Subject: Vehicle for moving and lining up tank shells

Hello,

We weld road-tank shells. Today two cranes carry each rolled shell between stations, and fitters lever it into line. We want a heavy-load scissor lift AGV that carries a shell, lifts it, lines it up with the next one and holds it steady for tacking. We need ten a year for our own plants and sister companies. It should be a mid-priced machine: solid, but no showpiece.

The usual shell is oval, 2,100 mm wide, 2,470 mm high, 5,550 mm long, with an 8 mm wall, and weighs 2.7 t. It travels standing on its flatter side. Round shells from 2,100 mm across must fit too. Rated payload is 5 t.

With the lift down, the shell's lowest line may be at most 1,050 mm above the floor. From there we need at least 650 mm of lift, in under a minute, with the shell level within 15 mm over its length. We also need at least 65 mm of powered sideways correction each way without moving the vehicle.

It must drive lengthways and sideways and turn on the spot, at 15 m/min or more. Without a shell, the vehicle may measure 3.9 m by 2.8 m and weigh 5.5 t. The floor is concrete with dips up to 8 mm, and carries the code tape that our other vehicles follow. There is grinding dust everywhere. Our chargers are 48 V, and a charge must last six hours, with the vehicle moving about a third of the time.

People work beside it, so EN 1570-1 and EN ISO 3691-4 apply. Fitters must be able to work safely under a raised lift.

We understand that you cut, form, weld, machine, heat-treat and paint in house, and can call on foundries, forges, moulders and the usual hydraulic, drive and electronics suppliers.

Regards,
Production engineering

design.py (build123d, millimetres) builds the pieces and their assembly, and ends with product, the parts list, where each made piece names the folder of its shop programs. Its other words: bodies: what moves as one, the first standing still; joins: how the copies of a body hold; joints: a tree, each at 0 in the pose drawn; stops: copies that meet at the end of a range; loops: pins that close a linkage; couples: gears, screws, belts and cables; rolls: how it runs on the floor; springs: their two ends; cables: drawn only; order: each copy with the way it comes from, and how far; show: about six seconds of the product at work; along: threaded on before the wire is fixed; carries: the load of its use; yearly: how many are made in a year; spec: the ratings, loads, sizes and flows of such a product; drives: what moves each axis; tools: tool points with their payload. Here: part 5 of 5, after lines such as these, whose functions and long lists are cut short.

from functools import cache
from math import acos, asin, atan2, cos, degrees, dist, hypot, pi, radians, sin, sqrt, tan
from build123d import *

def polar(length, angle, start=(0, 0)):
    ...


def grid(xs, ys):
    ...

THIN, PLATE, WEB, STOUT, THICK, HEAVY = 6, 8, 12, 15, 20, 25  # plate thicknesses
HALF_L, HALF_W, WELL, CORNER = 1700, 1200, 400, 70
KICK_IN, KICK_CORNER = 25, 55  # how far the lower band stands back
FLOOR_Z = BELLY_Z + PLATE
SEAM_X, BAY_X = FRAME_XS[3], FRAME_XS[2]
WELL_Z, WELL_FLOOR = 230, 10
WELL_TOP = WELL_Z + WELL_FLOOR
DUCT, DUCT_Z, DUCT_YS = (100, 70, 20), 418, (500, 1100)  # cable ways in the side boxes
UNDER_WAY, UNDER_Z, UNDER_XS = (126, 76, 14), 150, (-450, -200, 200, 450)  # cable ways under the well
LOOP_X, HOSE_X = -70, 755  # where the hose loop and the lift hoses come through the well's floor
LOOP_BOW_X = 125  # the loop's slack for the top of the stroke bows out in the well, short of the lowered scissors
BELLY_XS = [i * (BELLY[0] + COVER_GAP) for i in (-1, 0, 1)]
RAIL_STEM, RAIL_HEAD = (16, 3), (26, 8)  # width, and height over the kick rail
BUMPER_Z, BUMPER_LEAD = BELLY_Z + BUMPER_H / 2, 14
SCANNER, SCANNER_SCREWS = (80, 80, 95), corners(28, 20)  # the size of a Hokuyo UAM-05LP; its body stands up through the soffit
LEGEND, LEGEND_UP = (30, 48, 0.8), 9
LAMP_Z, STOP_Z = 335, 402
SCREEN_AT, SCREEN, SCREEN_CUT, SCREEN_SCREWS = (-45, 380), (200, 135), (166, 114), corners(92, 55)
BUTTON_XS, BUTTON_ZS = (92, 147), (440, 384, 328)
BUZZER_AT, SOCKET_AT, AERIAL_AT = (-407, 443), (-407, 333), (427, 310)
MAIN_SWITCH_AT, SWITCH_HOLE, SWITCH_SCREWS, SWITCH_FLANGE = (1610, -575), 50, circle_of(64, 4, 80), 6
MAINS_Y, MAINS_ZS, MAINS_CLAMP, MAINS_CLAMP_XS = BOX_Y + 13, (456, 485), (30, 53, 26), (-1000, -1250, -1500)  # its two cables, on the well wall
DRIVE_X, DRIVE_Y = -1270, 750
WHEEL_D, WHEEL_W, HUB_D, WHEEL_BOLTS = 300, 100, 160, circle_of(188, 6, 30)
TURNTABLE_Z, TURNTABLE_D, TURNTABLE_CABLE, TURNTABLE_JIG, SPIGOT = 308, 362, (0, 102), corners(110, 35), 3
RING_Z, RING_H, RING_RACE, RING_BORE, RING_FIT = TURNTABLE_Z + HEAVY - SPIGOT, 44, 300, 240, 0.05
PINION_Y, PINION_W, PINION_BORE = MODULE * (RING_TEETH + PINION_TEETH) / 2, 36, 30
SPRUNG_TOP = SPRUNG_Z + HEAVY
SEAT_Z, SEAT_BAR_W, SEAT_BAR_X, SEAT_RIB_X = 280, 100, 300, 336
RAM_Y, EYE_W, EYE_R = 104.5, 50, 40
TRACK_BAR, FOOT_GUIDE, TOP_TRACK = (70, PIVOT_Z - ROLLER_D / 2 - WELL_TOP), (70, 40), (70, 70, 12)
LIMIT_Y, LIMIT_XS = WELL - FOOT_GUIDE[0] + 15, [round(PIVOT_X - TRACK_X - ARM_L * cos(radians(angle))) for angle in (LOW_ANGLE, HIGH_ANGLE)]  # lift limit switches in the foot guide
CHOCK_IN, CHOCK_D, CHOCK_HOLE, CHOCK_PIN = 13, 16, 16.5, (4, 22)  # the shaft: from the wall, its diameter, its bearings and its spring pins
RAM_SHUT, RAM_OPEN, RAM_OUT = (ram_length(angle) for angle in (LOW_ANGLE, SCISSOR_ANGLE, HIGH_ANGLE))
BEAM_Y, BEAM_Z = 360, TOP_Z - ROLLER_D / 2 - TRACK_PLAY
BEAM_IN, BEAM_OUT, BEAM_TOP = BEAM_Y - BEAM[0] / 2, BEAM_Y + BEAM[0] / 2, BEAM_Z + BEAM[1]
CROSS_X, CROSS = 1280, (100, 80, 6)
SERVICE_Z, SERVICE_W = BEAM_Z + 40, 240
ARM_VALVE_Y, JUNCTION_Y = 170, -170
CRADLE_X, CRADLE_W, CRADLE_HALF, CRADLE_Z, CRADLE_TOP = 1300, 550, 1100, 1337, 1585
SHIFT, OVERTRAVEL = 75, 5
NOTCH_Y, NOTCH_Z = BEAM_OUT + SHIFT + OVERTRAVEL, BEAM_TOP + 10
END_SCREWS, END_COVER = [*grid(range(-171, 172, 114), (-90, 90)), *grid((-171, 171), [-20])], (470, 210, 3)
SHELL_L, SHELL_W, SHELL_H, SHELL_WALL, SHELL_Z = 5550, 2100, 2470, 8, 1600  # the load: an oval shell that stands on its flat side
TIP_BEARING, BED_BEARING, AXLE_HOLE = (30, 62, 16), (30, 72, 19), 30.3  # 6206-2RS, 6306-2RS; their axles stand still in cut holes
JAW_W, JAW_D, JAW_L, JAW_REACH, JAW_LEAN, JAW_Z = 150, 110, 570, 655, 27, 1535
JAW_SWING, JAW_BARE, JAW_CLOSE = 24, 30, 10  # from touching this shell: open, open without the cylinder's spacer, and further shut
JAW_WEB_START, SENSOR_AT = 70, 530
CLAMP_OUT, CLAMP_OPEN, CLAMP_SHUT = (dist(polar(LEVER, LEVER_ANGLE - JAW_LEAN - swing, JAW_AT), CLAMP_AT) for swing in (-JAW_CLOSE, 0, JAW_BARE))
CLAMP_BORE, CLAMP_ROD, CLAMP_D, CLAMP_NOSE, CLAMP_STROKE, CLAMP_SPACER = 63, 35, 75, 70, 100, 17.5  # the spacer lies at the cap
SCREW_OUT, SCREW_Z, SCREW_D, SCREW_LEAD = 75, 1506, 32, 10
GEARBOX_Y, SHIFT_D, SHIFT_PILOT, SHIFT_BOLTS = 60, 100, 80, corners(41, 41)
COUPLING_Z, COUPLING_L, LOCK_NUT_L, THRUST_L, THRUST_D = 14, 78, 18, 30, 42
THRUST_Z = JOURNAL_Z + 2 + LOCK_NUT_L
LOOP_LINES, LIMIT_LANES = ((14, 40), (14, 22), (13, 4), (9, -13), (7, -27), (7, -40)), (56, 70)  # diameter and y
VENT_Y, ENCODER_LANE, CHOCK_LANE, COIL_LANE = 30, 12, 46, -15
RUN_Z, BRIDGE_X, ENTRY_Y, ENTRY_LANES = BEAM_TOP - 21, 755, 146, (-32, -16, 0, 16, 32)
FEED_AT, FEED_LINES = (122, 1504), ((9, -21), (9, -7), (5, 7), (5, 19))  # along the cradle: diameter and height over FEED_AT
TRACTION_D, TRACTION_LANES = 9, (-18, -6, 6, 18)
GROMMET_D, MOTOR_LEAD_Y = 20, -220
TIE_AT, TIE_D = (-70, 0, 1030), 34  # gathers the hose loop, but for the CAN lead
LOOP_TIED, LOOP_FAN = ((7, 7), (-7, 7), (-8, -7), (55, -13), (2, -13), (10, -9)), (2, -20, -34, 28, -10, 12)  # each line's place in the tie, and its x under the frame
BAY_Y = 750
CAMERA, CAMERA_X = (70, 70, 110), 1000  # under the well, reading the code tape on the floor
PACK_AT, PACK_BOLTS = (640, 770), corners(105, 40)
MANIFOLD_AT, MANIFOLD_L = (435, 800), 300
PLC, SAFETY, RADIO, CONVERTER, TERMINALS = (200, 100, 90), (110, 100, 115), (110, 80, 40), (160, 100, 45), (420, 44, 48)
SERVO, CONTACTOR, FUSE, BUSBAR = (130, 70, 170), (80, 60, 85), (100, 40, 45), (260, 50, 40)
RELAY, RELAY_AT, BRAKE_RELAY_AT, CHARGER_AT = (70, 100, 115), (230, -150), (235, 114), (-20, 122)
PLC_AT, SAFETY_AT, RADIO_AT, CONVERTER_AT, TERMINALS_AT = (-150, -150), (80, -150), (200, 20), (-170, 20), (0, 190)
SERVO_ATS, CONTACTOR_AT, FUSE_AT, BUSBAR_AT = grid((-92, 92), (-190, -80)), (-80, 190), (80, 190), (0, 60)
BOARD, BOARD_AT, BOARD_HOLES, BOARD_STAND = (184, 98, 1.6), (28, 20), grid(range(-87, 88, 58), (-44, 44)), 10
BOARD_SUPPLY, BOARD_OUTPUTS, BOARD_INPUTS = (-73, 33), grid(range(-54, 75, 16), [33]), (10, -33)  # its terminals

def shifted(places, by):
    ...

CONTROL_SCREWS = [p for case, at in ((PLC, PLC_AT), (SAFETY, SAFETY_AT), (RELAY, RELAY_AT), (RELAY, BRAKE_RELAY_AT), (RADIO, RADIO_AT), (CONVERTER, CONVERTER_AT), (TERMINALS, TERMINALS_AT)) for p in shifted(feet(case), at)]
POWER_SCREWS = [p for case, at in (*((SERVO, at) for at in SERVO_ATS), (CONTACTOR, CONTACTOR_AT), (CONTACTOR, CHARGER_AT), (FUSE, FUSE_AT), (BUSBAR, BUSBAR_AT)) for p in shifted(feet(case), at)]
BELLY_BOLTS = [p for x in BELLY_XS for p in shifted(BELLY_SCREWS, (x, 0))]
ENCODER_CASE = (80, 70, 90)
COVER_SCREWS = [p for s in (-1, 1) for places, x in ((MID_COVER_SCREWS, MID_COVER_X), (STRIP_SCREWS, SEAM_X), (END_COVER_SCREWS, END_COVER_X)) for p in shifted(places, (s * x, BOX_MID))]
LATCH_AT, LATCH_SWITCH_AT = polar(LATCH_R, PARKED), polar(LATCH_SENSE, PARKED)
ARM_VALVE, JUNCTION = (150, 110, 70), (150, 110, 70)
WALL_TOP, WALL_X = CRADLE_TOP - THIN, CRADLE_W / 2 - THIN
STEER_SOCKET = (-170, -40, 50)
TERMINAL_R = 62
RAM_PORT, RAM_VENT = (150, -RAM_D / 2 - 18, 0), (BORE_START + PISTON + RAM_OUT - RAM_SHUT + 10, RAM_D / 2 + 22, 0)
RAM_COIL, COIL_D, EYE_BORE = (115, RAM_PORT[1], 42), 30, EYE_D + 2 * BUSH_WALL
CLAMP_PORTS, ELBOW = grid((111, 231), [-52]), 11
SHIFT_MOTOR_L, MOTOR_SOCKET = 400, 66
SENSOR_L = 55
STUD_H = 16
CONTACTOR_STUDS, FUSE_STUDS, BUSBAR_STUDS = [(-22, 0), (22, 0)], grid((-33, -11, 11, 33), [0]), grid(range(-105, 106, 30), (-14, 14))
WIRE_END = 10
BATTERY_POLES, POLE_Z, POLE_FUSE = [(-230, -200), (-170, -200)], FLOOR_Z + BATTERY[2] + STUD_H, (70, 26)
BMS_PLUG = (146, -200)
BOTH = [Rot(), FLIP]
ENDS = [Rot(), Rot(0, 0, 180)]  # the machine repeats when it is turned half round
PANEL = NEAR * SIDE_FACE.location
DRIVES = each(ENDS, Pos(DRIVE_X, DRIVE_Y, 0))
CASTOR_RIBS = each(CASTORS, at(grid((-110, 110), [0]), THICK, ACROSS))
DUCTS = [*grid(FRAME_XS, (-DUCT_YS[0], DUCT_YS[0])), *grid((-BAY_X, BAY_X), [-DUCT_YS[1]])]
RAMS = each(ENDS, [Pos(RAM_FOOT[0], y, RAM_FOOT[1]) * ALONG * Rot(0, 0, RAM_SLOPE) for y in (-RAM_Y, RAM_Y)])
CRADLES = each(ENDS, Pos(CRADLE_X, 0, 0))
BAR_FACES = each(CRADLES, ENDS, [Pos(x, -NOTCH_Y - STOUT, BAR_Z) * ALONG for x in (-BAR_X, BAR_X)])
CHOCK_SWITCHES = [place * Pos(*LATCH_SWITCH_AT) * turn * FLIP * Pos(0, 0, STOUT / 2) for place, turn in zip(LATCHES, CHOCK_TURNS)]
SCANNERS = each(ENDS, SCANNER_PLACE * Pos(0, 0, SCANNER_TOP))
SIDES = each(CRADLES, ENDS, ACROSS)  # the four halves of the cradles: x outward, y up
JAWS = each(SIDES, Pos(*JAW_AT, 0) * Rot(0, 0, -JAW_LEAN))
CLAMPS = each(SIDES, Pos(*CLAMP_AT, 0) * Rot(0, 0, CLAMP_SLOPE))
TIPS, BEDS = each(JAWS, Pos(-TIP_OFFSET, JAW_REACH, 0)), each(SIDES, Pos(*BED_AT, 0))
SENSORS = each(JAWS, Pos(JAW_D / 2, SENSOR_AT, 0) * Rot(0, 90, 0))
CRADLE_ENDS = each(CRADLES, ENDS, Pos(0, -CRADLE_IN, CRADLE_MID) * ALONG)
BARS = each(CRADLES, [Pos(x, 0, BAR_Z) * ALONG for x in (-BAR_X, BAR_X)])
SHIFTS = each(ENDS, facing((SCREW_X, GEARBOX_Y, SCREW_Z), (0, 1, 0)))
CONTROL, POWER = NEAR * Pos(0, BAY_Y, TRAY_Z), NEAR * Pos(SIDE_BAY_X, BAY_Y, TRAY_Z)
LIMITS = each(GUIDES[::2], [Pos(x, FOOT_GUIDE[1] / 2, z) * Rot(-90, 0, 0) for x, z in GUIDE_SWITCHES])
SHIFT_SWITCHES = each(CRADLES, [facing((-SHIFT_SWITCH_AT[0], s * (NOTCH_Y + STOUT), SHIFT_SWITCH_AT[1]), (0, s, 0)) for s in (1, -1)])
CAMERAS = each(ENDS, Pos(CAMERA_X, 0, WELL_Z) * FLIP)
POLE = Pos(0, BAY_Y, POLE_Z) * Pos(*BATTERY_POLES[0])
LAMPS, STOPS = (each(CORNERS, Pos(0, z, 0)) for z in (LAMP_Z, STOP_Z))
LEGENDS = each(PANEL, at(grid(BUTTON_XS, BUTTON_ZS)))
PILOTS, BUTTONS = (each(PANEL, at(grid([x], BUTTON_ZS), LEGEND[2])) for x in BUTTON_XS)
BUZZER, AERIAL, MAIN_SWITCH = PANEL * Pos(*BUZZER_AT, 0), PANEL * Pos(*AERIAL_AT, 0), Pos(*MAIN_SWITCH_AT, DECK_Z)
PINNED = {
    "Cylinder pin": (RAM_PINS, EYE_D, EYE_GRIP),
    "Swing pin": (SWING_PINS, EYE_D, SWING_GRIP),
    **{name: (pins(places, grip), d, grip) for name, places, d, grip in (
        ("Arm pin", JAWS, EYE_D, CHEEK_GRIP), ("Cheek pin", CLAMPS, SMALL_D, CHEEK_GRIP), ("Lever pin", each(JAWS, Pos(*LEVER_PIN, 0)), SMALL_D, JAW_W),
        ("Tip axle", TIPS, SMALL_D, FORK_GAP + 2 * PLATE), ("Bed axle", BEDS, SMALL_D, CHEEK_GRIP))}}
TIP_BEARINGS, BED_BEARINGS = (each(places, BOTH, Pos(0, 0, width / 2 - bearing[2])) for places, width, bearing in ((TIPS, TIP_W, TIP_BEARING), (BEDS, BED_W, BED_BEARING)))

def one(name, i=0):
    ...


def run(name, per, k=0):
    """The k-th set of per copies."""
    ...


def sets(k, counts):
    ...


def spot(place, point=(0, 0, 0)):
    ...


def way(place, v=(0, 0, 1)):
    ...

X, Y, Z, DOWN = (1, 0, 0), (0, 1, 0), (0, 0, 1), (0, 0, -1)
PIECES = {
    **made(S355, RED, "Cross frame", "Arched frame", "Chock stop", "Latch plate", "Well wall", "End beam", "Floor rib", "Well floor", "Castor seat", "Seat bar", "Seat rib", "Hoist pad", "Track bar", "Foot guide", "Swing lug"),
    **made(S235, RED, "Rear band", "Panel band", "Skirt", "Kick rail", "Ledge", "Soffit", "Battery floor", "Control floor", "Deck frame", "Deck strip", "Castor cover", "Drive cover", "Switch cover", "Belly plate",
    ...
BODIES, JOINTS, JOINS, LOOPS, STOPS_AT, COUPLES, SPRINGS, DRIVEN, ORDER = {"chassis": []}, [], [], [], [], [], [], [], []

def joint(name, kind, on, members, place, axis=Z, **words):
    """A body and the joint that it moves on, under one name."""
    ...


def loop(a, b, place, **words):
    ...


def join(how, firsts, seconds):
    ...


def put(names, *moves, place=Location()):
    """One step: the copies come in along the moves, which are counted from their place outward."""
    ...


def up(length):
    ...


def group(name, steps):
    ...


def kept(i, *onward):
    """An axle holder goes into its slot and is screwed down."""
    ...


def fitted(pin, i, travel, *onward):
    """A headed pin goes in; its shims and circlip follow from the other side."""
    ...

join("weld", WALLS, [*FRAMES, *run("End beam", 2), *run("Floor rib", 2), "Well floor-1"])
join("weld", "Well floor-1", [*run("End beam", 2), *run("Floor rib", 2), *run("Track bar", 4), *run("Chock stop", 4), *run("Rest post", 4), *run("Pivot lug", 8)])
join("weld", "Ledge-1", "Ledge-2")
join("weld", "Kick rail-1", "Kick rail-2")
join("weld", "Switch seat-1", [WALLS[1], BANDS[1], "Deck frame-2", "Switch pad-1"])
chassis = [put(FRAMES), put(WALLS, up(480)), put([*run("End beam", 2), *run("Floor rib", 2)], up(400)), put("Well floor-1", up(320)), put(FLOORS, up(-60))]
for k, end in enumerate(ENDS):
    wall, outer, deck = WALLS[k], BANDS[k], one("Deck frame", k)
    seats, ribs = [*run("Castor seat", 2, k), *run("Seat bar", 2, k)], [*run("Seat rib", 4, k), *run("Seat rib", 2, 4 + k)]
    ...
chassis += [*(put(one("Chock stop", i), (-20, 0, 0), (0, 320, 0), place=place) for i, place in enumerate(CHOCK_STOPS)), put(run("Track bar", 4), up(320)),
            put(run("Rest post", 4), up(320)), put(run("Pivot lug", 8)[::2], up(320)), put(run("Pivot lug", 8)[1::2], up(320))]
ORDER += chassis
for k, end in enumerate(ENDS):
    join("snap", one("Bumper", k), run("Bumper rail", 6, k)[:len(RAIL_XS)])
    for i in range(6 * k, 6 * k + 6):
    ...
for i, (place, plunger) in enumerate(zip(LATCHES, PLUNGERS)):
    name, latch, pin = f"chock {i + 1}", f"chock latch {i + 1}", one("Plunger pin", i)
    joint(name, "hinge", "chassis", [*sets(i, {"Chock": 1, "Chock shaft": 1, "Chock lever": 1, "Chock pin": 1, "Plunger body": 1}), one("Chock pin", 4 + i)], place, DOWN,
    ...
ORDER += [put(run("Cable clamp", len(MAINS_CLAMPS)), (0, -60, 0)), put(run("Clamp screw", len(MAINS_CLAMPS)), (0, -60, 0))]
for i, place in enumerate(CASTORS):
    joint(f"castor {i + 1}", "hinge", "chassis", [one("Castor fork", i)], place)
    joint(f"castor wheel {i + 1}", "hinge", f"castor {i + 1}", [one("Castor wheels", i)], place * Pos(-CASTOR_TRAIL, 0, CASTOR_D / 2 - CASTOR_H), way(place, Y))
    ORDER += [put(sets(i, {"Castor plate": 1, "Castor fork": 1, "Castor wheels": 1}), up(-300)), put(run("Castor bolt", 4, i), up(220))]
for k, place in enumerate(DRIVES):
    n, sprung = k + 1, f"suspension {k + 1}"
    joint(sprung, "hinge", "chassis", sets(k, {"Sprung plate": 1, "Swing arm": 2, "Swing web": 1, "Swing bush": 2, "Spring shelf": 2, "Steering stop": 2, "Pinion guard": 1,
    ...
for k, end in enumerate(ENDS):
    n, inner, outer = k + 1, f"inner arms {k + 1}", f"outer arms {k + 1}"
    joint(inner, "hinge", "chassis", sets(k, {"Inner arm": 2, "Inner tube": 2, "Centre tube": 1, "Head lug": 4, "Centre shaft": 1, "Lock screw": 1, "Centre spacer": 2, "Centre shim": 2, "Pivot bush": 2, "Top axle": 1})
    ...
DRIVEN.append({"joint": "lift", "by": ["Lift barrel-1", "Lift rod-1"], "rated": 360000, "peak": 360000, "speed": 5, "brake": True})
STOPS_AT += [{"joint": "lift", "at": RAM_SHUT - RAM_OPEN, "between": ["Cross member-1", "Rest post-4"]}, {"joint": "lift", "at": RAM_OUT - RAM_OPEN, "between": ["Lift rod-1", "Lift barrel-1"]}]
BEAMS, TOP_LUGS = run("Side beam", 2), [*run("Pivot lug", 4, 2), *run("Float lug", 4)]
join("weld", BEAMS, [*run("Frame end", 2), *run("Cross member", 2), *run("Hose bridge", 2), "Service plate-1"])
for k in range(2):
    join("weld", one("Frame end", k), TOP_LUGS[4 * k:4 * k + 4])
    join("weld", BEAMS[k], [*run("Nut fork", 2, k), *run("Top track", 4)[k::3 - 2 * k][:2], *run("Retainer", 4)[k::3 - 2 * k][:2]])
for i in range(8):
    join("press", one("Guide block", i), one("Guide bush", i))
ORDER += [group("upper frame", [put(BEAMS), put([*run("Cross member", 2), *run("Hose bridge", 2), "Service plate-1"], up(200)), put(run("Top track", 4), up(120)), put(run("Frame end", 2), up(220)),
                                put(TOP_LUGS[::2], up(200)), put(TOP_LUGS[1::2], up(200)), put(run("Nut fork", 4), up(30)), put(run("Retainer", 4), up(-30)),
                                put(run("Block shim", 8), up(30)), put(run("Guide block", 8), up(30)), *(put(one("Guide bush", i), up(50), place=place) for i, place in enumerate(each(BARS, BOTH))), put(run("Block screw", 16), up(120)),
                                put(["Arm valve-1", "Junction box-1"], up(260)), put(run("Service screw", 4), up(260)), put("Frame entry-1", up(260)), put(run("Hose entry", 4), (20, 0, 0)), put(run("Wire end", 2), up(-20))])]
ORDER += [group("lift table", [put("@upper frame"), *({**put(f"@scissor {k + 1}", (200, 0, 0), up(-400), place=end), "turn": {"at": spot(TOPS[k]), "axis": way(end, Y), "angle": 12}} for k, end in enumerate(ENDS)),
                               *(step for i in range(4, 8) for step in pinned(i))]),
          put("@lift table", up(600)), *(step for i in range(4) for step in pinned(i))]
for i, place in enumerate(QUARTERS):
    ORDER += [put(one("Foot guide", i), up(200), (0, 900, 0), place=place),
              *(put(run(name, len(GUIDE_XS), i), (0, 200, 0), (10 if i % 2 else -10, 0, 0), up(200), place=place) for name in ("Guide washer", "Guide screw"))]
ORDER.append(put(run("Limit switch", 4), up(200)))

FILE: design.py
# Cradles: the bed rollers carry the shell and the arms steady it. 63 mm bore at 16 MPa on the shortest lever, 120 mm, gives 6 kN m.
# Side shift: 400 W x 16 on a lead of 10 gives 10.8 kN; friction at full load takes about 4 kN. Under 7 kN a guide bar sags 0.03 and slopes 0.0002.
# The bracket is shimmed square to the nut forks, then pinned. With one bar drawn, a cradle stays on its other three, and the pins behind it come out.
for k, end in enumerate(ENDS):
    n, cradle = k + 1, f"shift {k + 1}"
    joint(cradle, "slide", "upper frame", sets(k, {"Cheek": 2, "Bulkhead": 2, "Inner wall": 1, "Outer wall": 1, "Cradle top": 2, "Cradle end": 2, "End cover": 2, "End screw": 2 * len(END_SCREWS), "Guide bar": 4, "Bar rib": 4, "Motor plate": 1, "Motor rib": 1, "Motor grommet": 1, "Lead grommet": 5,
                                                   "Shift switch": 2, "Screw bracket": 1, "Bracket shim": 2, "Bracket screw": 4, "Bracket pin": 2, "Shift gearbox": 1, "Shift motor": 1, "Shift screw": 4,
                                                   "Arm pin": 2, "Arm shim": 2, "Arm clip": 2, "Cheek pin": 2, "Cheek shim": 2, "Cheek clip": 2, "Bed axle": 2, "Bed shim": 2, "Bed clip": 2, "Bed bearing inner": 4, "Bed spacer": 4,
                                                   "Bush shim": 4, "Eye shim": 4, "Spacer shim": 4})
          + sets(2 + k, {"Hose entry": 2, "Keeper": 4, "Keeper screw": 8}), Pos(spot(BARS[2 * k], up(BEAM_Y))), Y, range=[-SHIFT - OVERTRAVEL, SHIFT + OVERTRAVEL])
    joint(f"ball screw {n}", "hinge", cradle, sets(k, {"Shift output": 1, "Coupling": 1, "Coupling key": 2, "Ball screw": 1, "Thrust rings": 1, "Lock nut": 1}), SHIFTS[k] * Pos(0, 0, THRUST_Z + THRUST_L / 2))
    COUPLES.append({"follows": f"ball screw {n}", "drive": cradle, "ratio": way(end, Y)[1] * 360 / SCREW_LEAD, "between": [one("Ball screw", k), one("Ball nut", k)], "unit": True})
    STOPS_AT += [{"joint": cradle, "at": at_y, "between": [one("Bulkhead", 2 * k + (j + k) % 2), BEAMS[j]]} for j, at_y in enumerate((-SHIFT - OVERTRAVEL, SHIFT + OVERTRAVEL))]
    DRIVEN.append({"joint": cradle, "by": [one("Shift gearbox", k), one("Shift output", k)], "rated": 10000, "peak": 20000, "speed": 5, "brake": True})
    cheeks, walls = run("Cheek", 2, k), [one("Inner wall", k), one("Outer wall", k)]
    join("weld", [*run("Bulkhead", 2, k), *run("Cradle end", 2, k)], [*cheeks, *walls])
    for i in range(2):
        join("weld", one("Cradle top", 2 * k + i), [cheeks[i], walls[1 - i], *run("Cradle end", 2, k)])
        join("weld", run("Bar rib", 2, 2 * k + i), [cheeks[i], walls[1 - i]])
    join("weld", walls[0], [one("Motor plate", k), one("Motor rib", k)])
    join("weld", cheeks[1], one("Motor rib", k))
    join("press", run("Bracket pin", 2, k), [one("Screw bracket", k), one("Motor plate", k)])
    steps = [put(run("Bulkhead", 2, k)), put(cheeks, up(160)), put(walls[0], (-40, 0, 0), place=end), put(walls[1], (40, 0, 0), place=end), put([one("Motor rib", k), *run("Bar rib", 4, k)], up(140)),
             put(run("Cradle end", 2, k), up(280)), put(run("Cradle top", 2, k), up(120)), put(one("Motor plate", k), (-40, 0, 0), place=end),
             put([one("Motor grommet", k), *run("Hose entry", 2, 2 + k)], (-20, 0, 0), place=end), put(run("Lead grommet", 5, k), (0, 30, 0)),
             *(put(one("Shift switch", i), up(30), place=SHIFT_SWITCHES[i]) for i in (2 * k, 2 * k + 1))]
    for i in (2 * k, 2 * k + 1):
        m, arm, jaw = i + 1, f"arm {i + 1}", JAWS[i]
        joint(arm, "hinge", cradle, sets(i, {"Arm side": 2, "Arm face": 1, "Arm back": 1, "Arm cap": 1, "Arm bush": 2, "Load sensor": 1, "Fork base": 1, "Fork cheek": 2, "Fork screw": 4, "Lever pin": 1, "Lever shim": 1, "Lever clip": 1,
                                             "Tip axle": 1, "Tip shim": 1, "Tip clip": 1, "Bearing inner": 2, "Tip spacer": 2}), jaw * Pos(0, 0, (JAW_W - STOUT) / 2), DOWN, range=[-JAW_CLOSE, JAW_SWING])
        joint(f"arm barrel {m}", "hinge", cradle, [one("Arm barrel", i)], CLAMPS[i])
        joint(f"arm rod {m}", "slide", f"arm barrel {m}", [one("Arm rod", i)], CLAMPS[i] * Pos(CLAMP_SHUT - CLAMP_NOSE - 30, 0, 0), X)
        loop(f"arm rod {m}", arm, CLAMPS[i] * Pos(CLAMP_OPEN, 0, 0))
        DRIVEN.append({"joint": arm, "by": [one("Arm barrel", i), one("Arm rod", i)], "rated": 6000, "peak": 6000, "speed": 3, "brake": True})  # its lock valve is the brake
        for kind, rings, on, place, seats in (("Tip", "Bearing", arm, TIPS[i], TIP_BEARINGS), ("Bed", "Bed bearing", cradle, BEDS[i], BED_BEARINGS)):
            name, core = f"{kind.lower()} roller {m}", one(f"{kind} core", i)
            joint(name, "hinge", on, [core, one(f"{kind} tyre", i), *run(f"{rings} outer", 2, i)], seats[2 * i] * Pos(0, 0, TIP_BEARING[2] / 2))
            join("press", core, run(f"{rings} outer", 2, i))
            join("glue", core, one(f"{kind} tyre", i))
            ORDER.append(group(name, [put(core), put(one(f"{kind} tyre", i), up(140), place=place), *(put(sets(2 * i + s, {f"{rings} inner": 1, f"{rings} outer": 1}), up(40), place=place * turn) for s, turn in enumerate(BOTH)),
                                      *(put(one(f"{kind} spacer", 2 * i + s), up(20), place=place * turn) for s, turn in enumerate(BOTH))]))
        sides = run("Arm side", 2, i)
        join("weld", sides, [one("Arm face", i), one("Arm back", i), one("Arm cap", i)])
        join("weld", one("Fork base", i), run("Fork cheek", 2, i))
        for s in range(2):
            join("press", sides[s], one("Arm bush", 2 * i + s))
        ORDER += [group(f"fork {m}", [put(one("Fork base", i)), put(run("Fork cheek", 2, i), (0, 30, 0), place=jaw)]),
                  group(arm, [put(sides), put(one("Arm face", i), (40, 0, 0), place=jaw), put(one("Arm back", i), (-40, 0, 0), place=jaw), put(one("Arm cap", i), (0, 30, 0), place=jaw),
                              *(put(one("Arm bush", 2 * i + s), up(40), place=jaw * turn) for s, turn in enumerate(BOTH)), put(f"@fork {m}", (0, 30, 0), place=jaw), put(run("Fork screw", 4, i), (0, 130, 0), place=jaw),
                              put(f"@tip roller {m}", (0, 120, 0), place=jaw), *fitted("Tip axle", i, 170), put(one("Load sensor", i), up(30), place=SENSORS[i])])]
        steps += [put(sets(i, {"Arm barrel": 1, "Arm rod": 1}), up(400)), put(run("Eye shim", 2, i), up(120)), *fitted("Cheek pin", i, 400),
                  put(f"@{arm}", (0, 500, 0), place=SIDES[i]), put(run("Bush shim", 2, i), up(120)), *fitted("Arm pin", i, 400), *fitted("Lever pin", i, 400),
                  put(f"@bed roller {m}", up(700)), put(run("Spacer shim", 2, i), up(120)), *fitted("Bed axle", i, 400)]
    along, sideways = (lambda names, length: put(names, up(length), place=SHIFTS[k])), (lambda names, length: put(names, (length, 0, 0), place=SHIFTS[k]))
    ORDER += [group(f"cradle {n}", steps), put(f"@cradle {n}", up(260)),
              *(step for i in range(4 * k, 4 * k + 4) for step in (put(one("Guide bar", i), up(900), place=BAR_FACES[i]), *kept(8 + i, (0, -300, 0)))),
              *(step for i in (2 * k, 2 * k + 1) for step in (put(one("End cover", i), up(30), place=CRADLE_ENDS[i]), put(run("End screw", len(END_SCREWS), i), up(30), place=CRADLE_ENDS[i]))),
              group(f"shift motor {n}", [put(sets(k, {"Shift gearbox": 1, "Shift motor": 1, "Shift output": 1})), sideways(one("Coupling key", 2 * k), 60)]),
              group(f"shift drive {n}", [put(sets(k, {"Ball screw": 1, "Ball nut": 1})), along(one("Nut carrier", k), -280), along(run("Nut screw", 4, k), 140),
                                         along(sets(k, {"Screw bracket": 1, "Thrust rings": 1}), -100), along(one("Lock nut", k), -130), put(one("Coupling key", 2 * k + 1), (8, 0, 0), (0, -70, 0), place=SHIFTS[k]),
                                         along(one("Coupling", k), -110), along(f"@shift motor {n}", -60), along(run("Shift screw", 4, k), -430)]),
              put(f"@shift drive {n}", up(160)), put(run("Bracket shim", 2, k), up(140)), sideways(run("Bracket screw", 4, k), -140), sideways(run("Bracket pin", 2, k), -140)]

# Each circlip snaps into its groove
for pin, (heads, *_) in PINNED.items():
    JOINS += [[one(f"{pin.split()[0]} clip", i), one(pin, i), "snap"] for i in range(len(heads))]
for i in range(4):
    join("snap", run("Roller clip", 2, i), one("Foot axle" if i < 2 else "Top axle", i % 2))

# Fittings, equipment and covers
PANEL_DEVICES = [*zip(run("Corner lamp", 4), LAMPS), *zip(run("Stop button", 4), STOPS), *zip(("Ready lamp-1", "Warning lamp-1", "Power lamp-1"), PILOTS), *zip(run("Push button", 3), BUTTONS), ("Buzzer-1", BUZZER)]
FITTINGS = [*(put(run("Grommet", 4, k), (0, 25, 0), place=end) for k, end in enumerate(ENDS)),
            put([*run("Duct grommet", len(DUCTS)), *run("Well entry", 2)], (20, 0, 0)), put(run("Rib grommet", len(CASTOR_RIBS)), (20, 0, 0)), put([*run("Lift entry", 2), "Floor entry-1"], up(320)), put(run("Wire encoder", 2), up(320)), put(run("Encoder screw", 4), up(320)),
            put(run("Legend plate", len(LEGENDS)), up(30), place=PANEL)]
for i, (name, place) in enumerate(PANEL_DEVICES):
    FITTINGS += [put(name, up(80), place=place), put(one("Panel nut", i), up(-45), place=place)]
FITTINGS += [put("Aerial-1", up(80), place=PANEL), put("Aerial nut-1", up(-50), place=PANEL), put(["Screen case-1", "Screen glass-1"], up(80), place=PANEL), put(run("Screen screw", 4), up(-50), place=PANEL),
             put("Charge socket-1", up(90), place=PANEL), put(run("Socket screw", 4), up(40), place=PANEL)]
ORDER[len(chassis):len(chassis)] = FITTINGS
COVERS = [cover for k, drive_cover in enumerate(("Drive cover-1", "Switch cover-1")) for cover in (one("Middle cover", 2 * k), drive_cover, one("Middle cover", 2 * k + 1), one("Castor cover", k))]
for i, name in enumerate(COVERS):
    join("weld", name, run("Finger cup", 2, i))
    ORDER.append(group(f"cover {i + 1}", [put(name), put(run("Finger cup", 2, i), up(-30))]))
for k in range(2):
    join("weld", one("Seam bar", k), one("Seam web", k))
    join("glue", one("Seam bar", k), one("Seam seal", k))
    ORDER.append(group(f"seam bar {k + 1}", [put(one("Seam bar", k)), put(one("Seam web", k), up(-20))]))
ORDER += [
    put("Main switch-1", up(100)), put(run("Switch screw", 4), up(50)),
    put(["Battery-1", "Power pack-1", "Manifold-1"], up(480)), put(run("Floor screw", 10), up(480)), put("Battery fuse-1", up(140)), put("Pole screw-1", up(140)),
    group("control tray", [put("Control tray-1"), put(["PLC-1", "Safety controller-1", *run("Safety relay", 2), "Radio-1", "Converter-1", "Terminal block-1", *run("Board spacer", len(BOARD_HOLES))], up(140)),
                           put(run("Unit screw", len(CONTROL_SCREWS)), up(140)), put("Valve board-1", up(130)), put(run("Board screw", len(BOARD_HOLES)), up(140))]),
    group("power tray", [put("Power tray-1"), put([*run("Servo drive", 4), *run("Contactor", 2), "Fuse-1", "Bus bar-1"], up(190)), put(run("Unit screw", len(CONTROL_SCREWS + POWER_SCREWS))[len(CONTROL_SCREWS):], up(190))]),
    put(run("Tray spacer", 8), up(480)), put("@control tray", up(480)), put("@power tray", up(480)), put(run("Tray screw", 8), up(480)),
    {**put("Cable tie-1"), "in_place": "tied"}, put(run("Belly plate", len(BELLY_XS)), up(-30)), put(run("Belly screw", len(BELLY_BOLTS)), up(-30)),
    put("@seam bar 1", up(80)), put("@seam bar 2", up(80)), put(run("Seam screw", 4), up(30)), put(run("Seam seal", 2), up(30)),
    *(put(f"@cover {i + 1}", up(80)) for i in range(len(COVERS))), put(run("Deck strip", 4), up(30)), put(run("Cover screw", 2 * len(COVER_SCREWS)), up(30)),
    put("Shell-1", up(700))]
joint("shell", "slide", "shift 1", ["Shell-1"], Pos(CRADLE_X, 0, SHELL_Z), range=[0, 700], loose=True)  # it lies on the bed rollers of both cradles

# ---------------------------------------------------------------- cables and hoses
# 48 V, 250 A: battery > fuse on its plus pole > main switch (the isolator) > fuse box > main contactor > bus bar, in 70 mm2. The bus bar feeds the
#   four servo drives (16 mm2, 70 A peak each), the power pack (35 mm2, 90 A) and, through the hose loop and the junction box, both shift motors
#   (4 mm2, 20 A), each on a fuse. The converter and the charging socket (35 mm2, 100 A) have fuses ahead of the main contactor.
#   The socket is dead until the charger's own 24 V, on its auxiliary contacts, closes the second contactor and wakes the BMS, so a flat battery
#   charges with the vehicle dead. The pilot contact and the contactor's feedback contact tell the safety controller, which stops the vehicle.
#   After half an hour at rest the PLC puts the BMS to sleep, which ends the standing load; a button on the panel wakes it.
# 24 V, 20 A: converter > fused terminal strip > PLC, safety controller, both safety relays, radio, screen, lamps, sensors, the servo drives' logic
#   and, through the hose loop, the junction box's logic and sensors.
# 24 V for valves, 2 x 10 A: first safety relay > valve board, and > hose loop > the junction box's valve outputs. No solenoid has another supply.
# 24 V for the travel brakes, 2 x 1 A: second safety relay > the brake input of each traction drive. The brakes have no other supply.
# CANopen: PLC > the chain of servo drives, the junction box and shift motors, and two cameras that follow the code tape on the floor.
# A traction motor has three cores of 10 mm2 and a lead for brake and encoder; a steering motor has one hybrid cable, 4 x 4 mm2.
# Through the valve board the PLC switches the manifold's four solenoids, the pump's starter and the holding valve on each lift cylinder, which
#   lets oil in freely and out only while it is powered or piloted. The PLC reads the lift's limit switches; the junction box switches the arm
#   valves and reads the arms' load sensors and the side shift's limit switches.
# The four stop buttons, both scanners and both bumpers go on two channels to the safety controller; the scanners' fields surround the vehicle while
#   it travels or lowers, and it lowers only while a button is held. The controller takes the drives' torque off, drops the main contactor and both
#   safety relays, and watches their feedback contacts: the pump stops, the brakes fall in and every valve shuts, whatever the PLC, the drives and
#   the board do. From 0.33 m/s the loaded vehicle stops in 0.11 m.
# The safety controller also reads both wire encoders, which it passes on to the PLC for the trim, and drops the valves' relay at 5 mm of difference.
#   While the switch of any chock shows it out of its parked place, it allows no travel, and the lift only in service mode.
# Without power: the manifold's hand pump opens all four holding valves through their pilot hoses, and its cock lets the lift down through the
#   flow divider; both lie under the far middle cover, 630 out from the frame. A lever on each traction motor frees its brake for towing.
CABLES = []
CABLE, PLUS, HYBRID, PALE, BUS = "black rubber", "#b02020 plastic", "#d9731a plastic", "#d8d8d4 plastic", "#5a3a8a plastic"


def cable(d, finish, *route):
    """A cable along straight runs, bent at 3.5 d. A name in the route is the body that carries the points after it;
    from one body to the next it hangs in a free bow, which leaves and arrives along the runs on either side.
    A point of six numbers brings its own heading, and lies on a free curve."""
    body, points, headings, through = "chassis", [], [], []
    for item in route:
        if isinstance(item, str):
            body = item
        else:
            points.append((body, Vector(*item[:3])))
            headings.append(item[3:])
    runs = [(b - a).normalized() for (_, a), (_, b) in zip(points, points[1:])]
    for i, (body, point) in enumerate(points):
        before, after = runs[max(i - 1, 0)], runs[min(i, len(runs) - 1)]
        if headings[i]:
            before = after = Vector(*headings[i]).normalized()
        elif i + 1 < len(points) and points[i + 1][0] != body:
            after = before
        elif i and points[i - 1][0] != body:
            before = after
        back = 3.5 * d * tan(radians(before.get_angle(after)) / 2)
        for place, heading in [(point - before * back, before), (point + after * back, after)] if back > 1 else [(point, after)]:
            through.append([body, [round(v, 2) for v in place], [round(v, 4) for v in heading]])
    CABLES.append({"d": d, "finish": finish, "through": through})


def top(tray, case, where, point=(0, 0), above=0):
    """A terminal on top of a unit."""
    return spot(tray, (where[0] + point[0], where[1] + point[1], case[2] + above))


def level(point, z):
    return (point[0], point[1], z)


def arch(a, b, z):
    return [a, level(a, z), level(b, z), b]


def on(place, *points):
    return [spot(place, point) for point in points]


def bus(i, pole):
    return top(POWER, BUSBAR, BUSBAR_AT, BUSBAR_STUDS[2 * i + pole], STUD_H)


def servo(i, u):
    return top(POWER, SERVO, SERVO_ATS[i], (u, -12))


def strip(x, v=0):
    return top(CONTROL, TERMINALS, TERMINALS_AT, (-x, v))


def pin_of(case, where, u, row):
    return top(CONTROL, case, where, (u, row * (case[1] / 2 - 7)))


def board_plug(u, v):
    return spot(CONTROL, (BOARD_AT[0] + u, BOARD_AT[1] + v, BOARD_STAND + BOARD[2]))


def down_from(start, x, z, over=300, y=-470):
    """From a terminal in the near box, over the units and down to a window under the well."""
    return [start, level(start, over), (x, y, over), (x, y, z)]


def to_far_duct(start, x, y, z):
    """From the control tray under the well, and up in front of the battery to the far box's inner duct."""
    return [*down_from(start, x, UNDER_Z + z - DUCT_Z), (x, RISER_Y, UNDER_Z + z - DUCT_Z), (x, RISER_Y, z), (x, y, z)]


INNER_DUCT, OUTER_DUCT = DUCT_YS
RISER_Y = 446  # between the foot guides' screws and the battery
FUSE_OUT, FUSE_CHARGE, FUSE_CONVERTER, FUSE_IN = (top(POWER, FUSE, FUSE_AT, stud, STUD_H) for stud in FUSE_STUDS)
MAIN_OUT, MAIN_IN, CHARGE_OUT, CHARGE_IN = (top(POWER, CONTACTOR, where, stud, STUD_H) for where in (CONTACTOR_AT, CHARGER_AT) for stud in CONTACTOR_STUDS)
STARTER = lambda u: (PACK_AT[0] + u, PACK_AT[1] - 160, FLOOR_Z + 280)
PORT = lambda column, z: (MANIFOLD_AT[0] - 32 + 20 * column, MANIFOLD_AT[1] - MANIFOLD_L / 2, z)


# 48 V
def to_isolator(i, z):
    """Along the near box's inner duct, and in clamps on the well wall, clear of the drive unit's way out, to the main switch."""
    (x, y), lane = MAIN_SWITCH_AT, MAINS_ZS[i]
    return [(SEAM_X + 35, 6 - INNER_DUCT, z), (SEAM_X + 150, -MAINS_Y, lane), (x, -MAINS_Y, lane), (x, y + (SWITCH_HOLE - 1) / 2, lane)]


start = spot(POLE, (0, *POLE_FUSE))
cable(14, PLUS, start, level(start, 490), *((start[0], y, z) for y, z in ((RISER_Y, 490), (RISER_Y, 168), (-80, 168))), (410, -80, 168), (410, 6 - INNER_DUCT, 168), (410, 6 - INNER_DUCT, 410), *to_isolator(0, 410))
cable(14, PLUS, FUSE_IN, level(FUSE_IN, 345), (-560, 6 - INNER_DUCT, 345), (-440, 6 - INNER_DUCT, 426), *to_isolator(1, 426))
x, y = shifted(BATTERY_POLES, (0, BAY_Y))[1]
cable(14, CABLE, (x, y, POLE_Z), (x, y, 470), (x, RISER_Y, 470), (x, RISER_Y, UNDER_Z), (x, 130, UNDER_Z), (-480, 130, UNDER_Z), *down_from(bus(7, 0), -480, UNDER_Z, 325)[::-1])
cable(11, PLUS, *arch(FUSE_CHARGE, CHARGE_IN, 270))
cable(12, PLUS, *arch(FUSE_OUT, MAIN_IN, 250))
cable(12, PLUS, *arch(MAIN_OUT, bus(0, 1), 250))
for pole, finish in enumerate((CABLE, PLUS)):
    for i in range(4):
        cable(8, finish, *arch(bus(2 + i, pole), servo(i, 50 - 16 * pole), 292 + 6 * i))
    lane = -130 + 16 * pole
    cable(11, finish, *down_from(bus(1, pole), -440 - 14 * pole, 128, 310), (-440 - 14 * pole, lane, 128), (500, lane, 128), (500, 470 + 16 * pole, 128), (500, 470 + 16 * pole, 420), level(STARTER(30 * pole - 15), 420), STARTER(30 * pole - 15))
    source, plug = (bus(0, 0), CHARGE_OUT)[pole], (SOCKET_AT[0] + 10 - 20 * pole, 55 - HALF_W, SOCKET_AT[1])
    cable(11, finish, plug, (plug[0], -1040, plug[2]), level(source, plug[2]), source)
    source, inlet = (bus(6, 0), FUSE_CONVERTER)[pole], pin_of(CONVERTER, CONVERTER_AT, 40 - 16 * pole, 1)
    cable(5, finish, source, level(source, 400), (-420, 20 - OUTER_DUCT + 7 * pole, 400), (-280, 20 - OUTER_DUCT + 7 * pole, 400), level(inlet, 400), inlet)
    cable(5, finish, *arch(pin_of(CONVERTER, CONVERTER_AT, -40 + 16 * pole, 1), strip(200 - 20 * pole), 175))


# Servo drives to their motors
def to_drive_bay(k, start, x, y, z, step=0):
    """From a servo drive to the lane (y, z) of a side box's inner duct, and along it into the drive bay; the far box is reached under the well, at x."""
    under, over = 160 + step, 375 + step
    feed = [*down_from(start, x, under, over, step - 470), (x, y, under), (x, y, z)] if k == 0 else [start, level(start, z), (-375, -y, z)]
    return [*feed, *on(ENDS[k], (DRIVE_X + SEAT_BAR_X, y, z))]


def spiral(place, quarter, z):
    """A point of the flat coil over a slewing ring, which winds and unwinds with the steering at a radius of 70 or more."""
    angle = -90 * (quarter + 1)
    return spot(place, (*polar(150 - 12 * quarter, angle), z)) + way(place, (*polar(1, angle - 90), 0))


for k, place in enumerate(DRIVES):
    sprung, steering, y = f"suspension {k + 1}", f"steering {k + 1}", TURNTABLE_CABLE[1]
    for j, ((row, tier), x) in enumerate(zip(grid((0, 10), (0, 10)), TRACTION_LANES)):
        z = SPRUNG_TOP + 34 + 10 * j
        cable(TRACTION_D, HYBRID, *to_drive_bay(k, servo(2 - 2 * k, -58 + 10 * j), -400 - tier, INNER_DUCT + 26 + row, DUCT_Z + 4 - tier, row), sprung, *(spiral(place, quarter, z) for quarter in range(3)),
              steering, *(spiral(place, quarter, z) for quarter in range(3, 6)), spot(place, (x - 42, y - 22, z - 25)) + way(place, (3, 2, -2)),
              spot(place, (x, y, RING_Z + 15)) + list(DOWN), spot(place, (x, y, WHEEL_D / 2 + TERMINAL_R)))
    u, v, w = STEER_SOCKET
    lane = INNER_DUCT + 11
    cable(16, HYBRID, *to_drive_bay(k, servo(3 - 2 * k, -45), -432, lane, DUCT_Z - 2, 14), sprung,
          *on(place, (0, lane - DRIVE_Y, SPRUNG_TOP + w), (u, lane - DRIVE_Y, SPRUNG_TOP + w), (u, PINION_Y + v, SPRUNG_TOP + w)))

# To the first servo drive, and on from drive to drive: CANopen from the PLC, torque off from the safety controller, and 24 V for logic
for a, b in ((0, 1), (1, 3), (3, 2)):
    cable(6, BUS, *arch(servo(a, 10), servo(b, -10), 284))
    cable(6, CABLE, *arch(servo(a, 19), servo(b, -18), 278))
for finish, start, u, y in ((BUS, pin_of(PLC, PLC_AT, 65, -1), -10, 20), (CABLE, pin_of(SAFETY, SAFETY_AT, 35, -1), 0, 30), (CABLE, strip(-150), -18, -20)):
    cable(6, finish, start, level(start, 392), (-300, y - INNER_DUCT, 392), (-400, y - INNER_DUCT, 392), level(servo(0, u), 392), servo(0, u))
for k, y in enumerate((-10, 10)):  # the brakes' supply, one path of the second safety relay for each traction drive
    start, end = pin_of(RELAY, BRAKE_RELAY_AT, 8 + 14 * k, -1), servo(2 * k, 60)
    cable(6, CABLE, start, level(start, 392), (-300, y - INNER_DUCT, 392), (-400, y - INNER_DUCT, 392), level(end, 392), end)

# 24 V and signals in the near box
for x, unit in ((160, pin_of(PLC, PLC_AT, -70, 1)), (-60, pin_of(SAFETY, SAFETY_AT, -30, 1)), (-200, pin_of(RADIO, RADIO_AT, 0, 1)), (20, pin_of(RELAY, RELAY_AT, 18, 1)), (-130, pin_of(RELAY, BRAKE_RELAY_AT, -18, 1))):
    cable(6, CABLE, *arch(strip(x), unit, 240))
for u, row, where in ((28, -1, RELAY_AT), (42, 1, BRAKE_RELAY_AT)):  # both coils and the feedback contact of each safety relay
    cable(6, CABLE, *arch(pin_of(SAFETY, SAFETY_AT, u, row), pin_of(RELAY, where, -18, -1), 230))
cable(7, CABLE, *arch(pin_of(RELAY, RELAY_AT, -18, 1), board_plug(*BOARD_SUPPLY), 262))  # the valves' supply
cable(9, CABLE, *arch(pin_of(PLC, PLC_AT, 70, 1), board_plug(*BOARD_INPUTS), 225))
cable(6, CABLE, *arch(pin_of(PLC, PLC_AT, 80, -1), pin_of(SAFETY, SAFETY_AT, -35, -1), 235))
cable(6, CABLE, *arch(pin_of(PLC, PLC_AT, 50, 1), pin_of(RADIO, RADIO_AT, 0, -1), 250))
for u, where, y in ((38, CONTACTOR_AT, -OUTER_DUCT), (4, CHARGER_AT, 8 - OUTER_DUCT)):  # the main contactor's coil, and both feedback contacts
    start, end = pin_of(SAFETY, SAFETY_AT, u, 1), top(POWER, CONTACTOR, where, (0, 22))
    cable(6, CABLE, start, level(start, 395), (-300, y, 395), (-400, y, 395), level(end, 395), end)
start, plug = pin_of(SAFETY, SAFETY_AT, -4, 1), (SOCKET_AT[0], 55 - HALF_W, SOCKET_AT[1] + 15)  # the socket's pilot contact
cable(5, CABLE, start, level(start, 408), (-300, -10 - OUTER_DUCT, 408), (plug[0], -10 - OUTER_DUCT, 408), (plug[0], -10 - OUTER_DUCT, plug[2]), plug)
plug, coil = level(plug, SOCKET_AT[1] - 15), top(POWER, CONTACTOR, CHARGER_AT, (0, -22))  # the charger's 24 V: to the second contactor's coil, and by the strip to the BMS
cable(5, CABLE, plug, (plug[0], -1060, plug[2]), level(coil, plug[2]), coil)
cable(5, CABLE, coil, level(coil, 425), (-400, -OUTER_DUCT, 425), (-300, -OUTER_DUCT, 425), level(strip(-165, 12), 425), strip(-165, 12))
x, y = shifted([BMS_PLUG], (0, BAY_Y))[0]
cable(5, CABLE, *to_far_duct(strip(120), x, y, 440), (x, y, POLE_Z))
plug = (SCREEN_AT[0], 40 - HALF_W, SCREEN_AT[1])
cable(8, CABLE, pin_of(PLC, PLC_AT, 30, 1), level(pin_of(PLC, PLC_AT, 30, 1), plug[2]), (plug[0], -1060, plug[2]), plug)
DEVICE_Y = 45 - HALF_W
for x, terminal in zip(BUTTON_XS, (100, 140)):
    for z, v in zip(BUTTON_ZS, (-12, 0, 12)):
        cable(5, CABLE, strip(terminal, v), level(strip(terminal, v), z), (x, -1080, z), (x, DEVICE_Y - LEGEND[2], z))
cable(5, CABLE, strip(-180), level(strip(-180), 440), (-290, 30 - OUTER_DUCT, 440), (BUZZER_AT[0], 30 - OUTER_DUCT, BUZZER_AT[1]), (BUZZER_AT[0], DEVICE_Y, BUZZER_AT[1]))
start = pin_of(RADIO, RADIO_AT, -30, 1)
cable(4, CABLE, start, level(start, 290), (250, -1030, 290), (300, 25 - OUTER_DUCT, 410), (400, 25 - OUTER_DUCT, 410), (AERIAL_AT[0], 25 - OUTER_DUCT, AERIAL_AT[1]), (AERIAL_AT[0], DEVICE_Y, AERIAL_AT[1]))
for i, place in enumerate(CAMERAS):
    plug, x = spot(place, (-CAMERA[0] / 2, 0, WELL_Z - UNDER_Z)), -190 - 10 * i
    cable(6, BUS, *down_from(pin_of(PLC, PLC_AT, -72 - 10 * i, -1), x, plug[2], 275 + 8 * i), (x, 0, plug[2]), plug)

# Corner lamps, stop buttons, scanners and bumpers
for sy in (-1, 1):
    for sx in (-1, 1):
        corner_x = sx * (HALF_L - 60)
        starts = [strip(20 * sx + 60 + 20 * sy - 140 * (sy < 0), 12), pin_of(SAFETY, SAFETY_AT, 8 * sy + 16 * sx - 4, -1), pin_of(SAFETY, SAFETY_AT, 12 * sy, 1)]
        ends = [[(corner_x, sy * 900, z), (corner_x, sy * (HALF_W - 73), z)] for z in (LAMP_Z, STOP_Z)]
        ends += [on(SCANNERS[sx < 0], (0, -110, 50), (0, -110, -15), (0, -SCANNER[1] / 2, -15))] * (sx == sy)
        for j, (start, last) in enumerate(zip(starts, ends)):
            y, z = sy * (INNER_DUCT - 32 + 8 * j), DUCT_Z - 8
            feed = [*(to_far_duct(start, 190 + 8 * j + 14 * sx, y, z)[:-1] if sy > 0 else [start, level(start, z)]), (sx * 290, y, z)]
            by_wall = [(sx * (SEAM_X + 30), y, z), *((x, sy * (MAINS_Y + 8 * j), z) for x in (sx * (SEAM_X + 110), corner_x))]  # past a drive unit
            cable(6 if sy < 0 else 4.5, CABLE, *feed, *([(corner_x, y, z)] if sx == sy else by_wall), *last)
    start, edge = pin_of(SAFETY, SAFETY_AT, 4 * sy + 26, 1), [(0, sy * 1068, 440 if sy > 0 else 260), (0, sy * 1068, BUMPER_Z), (0, sy * (HALF_W - KICK_IN + RAIL_HEAD[1]), BUMPER_Z)]
    cable(5, CABLE, *(to_far_duct(start, 160, 560, 440) if sy > 0 else [start, level(start, 260)]), *edge)

# Valves and pump starter
for i, end in enumerate([*((MANIFOLD_AT[0] - 22, MANIFOLD_AT[1] + v, FLOOR_Z + 190) for v in (-105, -35, 35, 105)), STARTER(36)]):
    cable(5, CABLE, *to_far_duct(board_plug(*BOARD_OUTPUTS[i]), 226 + 6 * i, INNER_DUCT + 8 * i, 440), (400 + 7 * i, INNER_DUCT + 8 * i, 440), level(end, 440), end)

# Lift: hoses, holding valves and their pilot hoses, wire encoders, limit switches and the chocks' switches
for x, u in ((20, -40), (40, 40)):
    cable(14, CABLE, *arch((MANIFOLD_AT[0] + x, MANIFOLD_AT[1] + 100 + u, FLOOR_Z + 120), (PACK_AT[0] - x, PACK_AT[1] + u * 0.6, FLOOR_Z + 260), 410))
for i, place in enumerate(RAMS):
    k, barrel_body = i // 2, f"lift barrel {i + 1}"
    sx, inward = 1 - 2 * k, -1 if i % 2 == 0 else 1
    y = spot(place)[1]
    for d, lane, port, on_barrel in (
            (14, y, PORT(i, 150), [(270, RAM_PORT[1], 0), RAM_PORT]),
            (10, y / RAM_Y * VENT_Y, PORT(i, 170), [(270, -45, 76 * inward), (140, -45, 76 * inward), (120, 64, 62 * inward), (230, 68, 0), (RAM_VENT[0] - 50, 118, 0), (RAM_VENT[0], 118, 0), RAM_VENT])):
        cable(d, CABLE, port, (port[0], lane, port[2]), (sx * HOSE_X, lane, port[2]), (sx * HOSE_X, lane, 296), (sx * (HOSE_X + 55), lane, 296), barrel_body, *on(place, *on_barrel))
    x, lane = -150 - 8 * i, y + sx * COIL_LANE
    cable(5, CABLE, *down_from(board_plug(*BOARD_OUTPUTS[5 + i]), x, 178, 315), (x, lane, 178), (sx * HOSE_X, lane, 178), (sx * HOSE_X, lane, 296), (sx * (HOSE_X + 55), lane, 296),
          barrel_body, *on(place, (270, RAM_COIL[1], -COIL_LANE), (230, RAM_COIL[1], -COIL_LANE), (170, *RAM_COIL[1:]), (RAM_COIL[0] + COIL_D / 2, *RAM_COIL[1:])))
    port, lane = (MANIFOLD_AT[0] + 43 + 7 * (i % 2), PORT(0, 0)[1], 140 + 21 * k), y - sx * COIL_LANE
    cable(5, CABLE, port, (port[0], lane, port[2]), (sx * HOSE_X, lane, port[2]), (sx * HOSE_X, lane, 296), (sx * (HOSE_X + 55), lane, 296),
          barrel_body, *on(place, (270, RAM_PORT[1], COIL_LANE), (*RAM_PORT[:2], COIL_LANE)))


def to_lift_entry(end, lane, z):
    """Along the well's floor and down through the entry of the lift hoses."""
    return on(end, (1100, lane, WELL_TOP + 4), (HOSE_X + 70, lane, WELL_TOP + 4), (HOSE_X + 35, lane, 270), (HOSE_X, lane, 270), (HOSE_X, lane, z))


for k, end in enumerate(ENDS):
    eye, plug = BEAM_TOP - CROSS[1] - WIRE_END, CROSS_X - ENCODER_CASE[0] / 2
    cable(1.2, "steel", *on(end, *((CROSS_X, 0, WELL_TOP + ENCODER_CASE[2] + z) for z in (20, 30))), "upper frame", *on(end, (CROSS_X, 0, eye - WIRE_END), (CROSS_X, 0, eye)))
    runs = [[*on(end, (plug, ENCODER_LANE, 290), (plug - 50, ENCODER_LANE, 290)), *to_lift_entry(end, ENCODER_LANE, 130), *on(end, (700, 130, 130))]]
    for j, u in enumerate(LIMIT_XS):
        switch = spot(LIMITS[2 * k + j], up(SENSOR_L - FOOT_GUIDE[1]))
        side = 1 if switch[1] > 0 else -1
        lane = side * (384 + 8 * j)
        runs.append([switch, level(switch, 448), (switch[0], lane, 448), (LOOP_X, lane, 448), (LOOP_X, lane, 275), *((LOOP_X, side * LIMIT_LANES[j], z) for z in (275, 130))])
    for j, start in enumerate(runs):
        x, terminal = 152 + 7 * (3 * k + j), pin_of(PLC, PLC_AT, 50 - 12 * (3 * k + j), -1) if j else pin_of(SAFETY, SAFETY_AT, -20 - 22 * k, -1)
        cable(5, CABLE, *start, (x, start[-1][1], 130), *down_from(terminal, x, 130, 240)[::-1])
    for i, side in enumerate((1, -1), 2 * k):
        route, x = to_lift_entry(end, side * CHOCK_LANE, 120), 200 + 7 * i
        y = side * (WELL - CHOCK_IN + LATCH_SWITCH_AT[0])
        cable(5, CABLE, *on(CHOCK_SWITCHES[i], up(SENSOR_L - STOUT), up(SENSOR_L + 20)), *on(end, (1450, y, WELL_TOP + 4), (1180, y, WELL_TOP + 4)), *route,
              (x, route[-1][1], 120), *down_from(pin_of(SAFETY, SAFETY_AT, -42 + 7 * i, 1), x, 120, 252)[::-1])

# The hose loop: two hoses to the arm valves; 48 V, CAN, 24 V and the valves' 24 V to the junction box
LOOP_FEEDS = [[PORT(0, 130)], [PORT(1, 130)], down_from(bus(6, 1), -420, 130, 290), down_from(pin_of(PLC, PLC_AT, -60, -1), 235, 130, 260),
              down_from(strip(-20), -215, 130, 330), down_from(pin_of(RELAY, RELAY_AT, 18, -1), -240, 130, 240)]
for i, ((d, y), feed, tied, fan) in enumerate(zip(LOOP_LINES, LOOP_FEEDS, shifted(LOOP_TIED, TIE_AT), LOOP_FAN)):
    end = ((30, -30, -45, 45, 15, -15)[i], ARM_VALVE_Y - ARM_VALVE[1] / 2 if i < 2 else JUNCTION_Y + JUNCTION[1] / 2, SERVICE_Z + 61)
    cable(d, CABLE, *feed, (feed[-1][0], y, 130), (LOOP_X, y, 130), (LOOP_X, y, 300), (LOOP_BOW_X, y, 335), (LOOP_BOW_X, y, 515), (85, y, 540),
          "upper frame", (*tied, TIE_AT[2]), (*tied, TIE_AT[2] + 20), (fan, y, 1215), (0, y, 1285), (0, y, end[2]), end)

# On the upper frame, and in a bow from each hose bridge to its cradle
BOX_TOP = SERVICE_Z + PLATE + JUNCTION[2]


def to_cradle(k, start, lane):
    sx, wall, bow = 1 - 2 * k, CRADLE_X - WALL_X - THIN / 2, lane - 26 * lane / abs(lane)
    return ["upper frame", start, level(start, RUN_Z), *((sx * x, y, RUN_Z) for x, y in ((400, lane), (BRIDGE_X + 26, lane), (BRIDGE_X + 41, bow))),
            f"shift {k + 1}", *((sx * x, y, RUN_Z) for x, y in ((wall - 41, bow), (wall - 26, lane)))]


def to_cradle_end(k, sy, lane, line):
    """On along the cradle's inboard channel, through its ribs and the bulkhead on that side."""
    sx, z = 1 - 2 * k, FEED_AT[1] + FEED_LINES[line][1]
    x = CRADLE_X - FEED_AT[0]
    return [*to_cradle(k, (50 * sx, lane, BOX_TOP), lane), (sx * (x - 128), lane, RUN_Z), (sx * (x - 48), lane, z), (sx * x, lane, z), (sx * x, sy * (NOTCH_Y + 2 * STOUT), z)]


cable(9, CABLE, "upper frame", *arch((0, JUNCTION_Y + 35, BOX_TOP), (0, ARM_VALVE_Y + 40, BOX_TOP), RUN_Z))
for k, end in enumerate(ENDS):
    sx, lane = 1 - 2 * k, ENTRY_LANES[2] - ENTRY_Y
    socket = spot(SHIFTS[k], (MOTOR_SOCKET, 0, MOTOR_LEAD_Y - GEARBOX_Y))
    x = sx * (CRADLE_X - WALL_X + 42)
    cable(10, CABLE, *to_cradle(k, (50 * sx, lane, BOX_TOP), lane), (x, lane, RUN_Z), (x, socket[1], RUN_Z), (x, socket[1], SCREW_Z), socket)
    for i in (2 * k, 2 * k + 1):
        sy = 1 if spot(JAWS[i])[1] > 0 else -1
        lean = 1 if spot(JAWS[i], up(1))[0] > spot(JAWS[i])[0] else -1
        for j, (u, v) in enumerate(CLAMP_PORTS):
            route = to_cradle_end(k, sy, ENTRY_Y + ENTRY_LANES[2 + sy + j], j)
            (x, _, z), (port, before) = route[-1], on(CLAMPS[i], *((u, v, -sx * lean * w) for w in (ELBOW, ELBOW + 12)))
            turn = [(x, port[1], z)] if j else [(x, port[1] + sy * 120, z), (x, port[1] + sy * 120, z - 72)]
            cable(9, CABLE, *route, *turn, (x, *port[1:]), (x + sx * 40, *port[1:]), f"arm barrel {i + 1}", before, port)
        route, switch = to_cradle_end(k, sy, ENTRY_LANES[2 + sy] - ENTRY_Y, 2), spot(SHIFT_SWITCHES[i], up(SENSOR_L - STOUT))
        x, y, z = route[-1][0], switch[1] + sy * 25, route[-1][2]
        cable(5, CABLE, *route, (x, y, z), (switch[0], y, z - 20), (switch[0], y, switch[2]), switch)
        route = to_cradle_end(k, sy, ENTRY_LANES[2 + 2 * sy] - ENTRY_Y, 3)
        cable(5, PALE, *route, (x, sy * 700, route[-1][2]), (x, sy * 760, 1400), (x, sy * 980, 1400), (sx * (CRADLE_X - 40), sy * 1010, 1400), (sx * (CRADLE_X - 40), sy * 1040, 1400), f"arm {i + 1}",
              *on(JAWS[i], (JAW_D / 2 + 25, 60, -sx * lean * 40), (JAW_D / 2 + 4, 170, -sx * lean * 35), (JAW_D / 2 + 19, SENSOR_AT - 70, 0), (JAW_D / 2 + 19, SENSOR_AT - 7.5, 0)))

WHEELS = [*([f"traction {k + 1}", one("Drive wheel", k)] for k in range(2)), *([f"castor wheel {i + 1}", one("Castor wheels", i)] for i in range(4))]
ARMS = [f"arm {i + 1}" for i in range(4)]
PAYLOAD = 5000

product = {
    "name": "Heavy-load scissor lift AGV",
    "yearly": 10,
    "pieces": PIECES,
    "bodies": BODIES,
    "joins": JOINS,
    "joints": JOINTS,
    "loops": LOOPS,
    "stops": STOPS_AT,
    "couples": COUPLES,
    "springs": SPRINGS,
    "drives": DRIVEN,
    "cables": CABLES,
    "order": ORDER,
    "rolls": {"along": list(X), "wheels": WHEELS},
    "tools": [{"on": one("Cheek", 2 * k), "at": spot(place, (0, 0, SHELL_Z)), "payload_kg": PAYLOAD / 2} for k, place in enumerate(CRADLES)],
    "carries": [{"on": run("Bed tyre", 4), "newtons": PAYLOAD * 9.81}],
    "show": [
        {"move": {"lift": RAM_SHUT - RAM_OPEN}, "seconds": 1.5},
        {"move": {"roll": 700}, "seconds": 1.2},
        {"move": {"steering 1": 90, "steering 2": 90}, "seconds": 0.6},
        {"move": {"lift": RAM_OUT - RAM_OPEN}, "seconds": 1.5},
        {"move": {"shift 1": SHIFT, "shift 2": SHIFT}, "seconds": 0.7},
        {"move": {arm: JAW_SWING for arm in ARMS}, "seconds": 0.8},
    ],
    "spec": {"grams": 4500000, "volts": 48, "run_hours": 6},
}
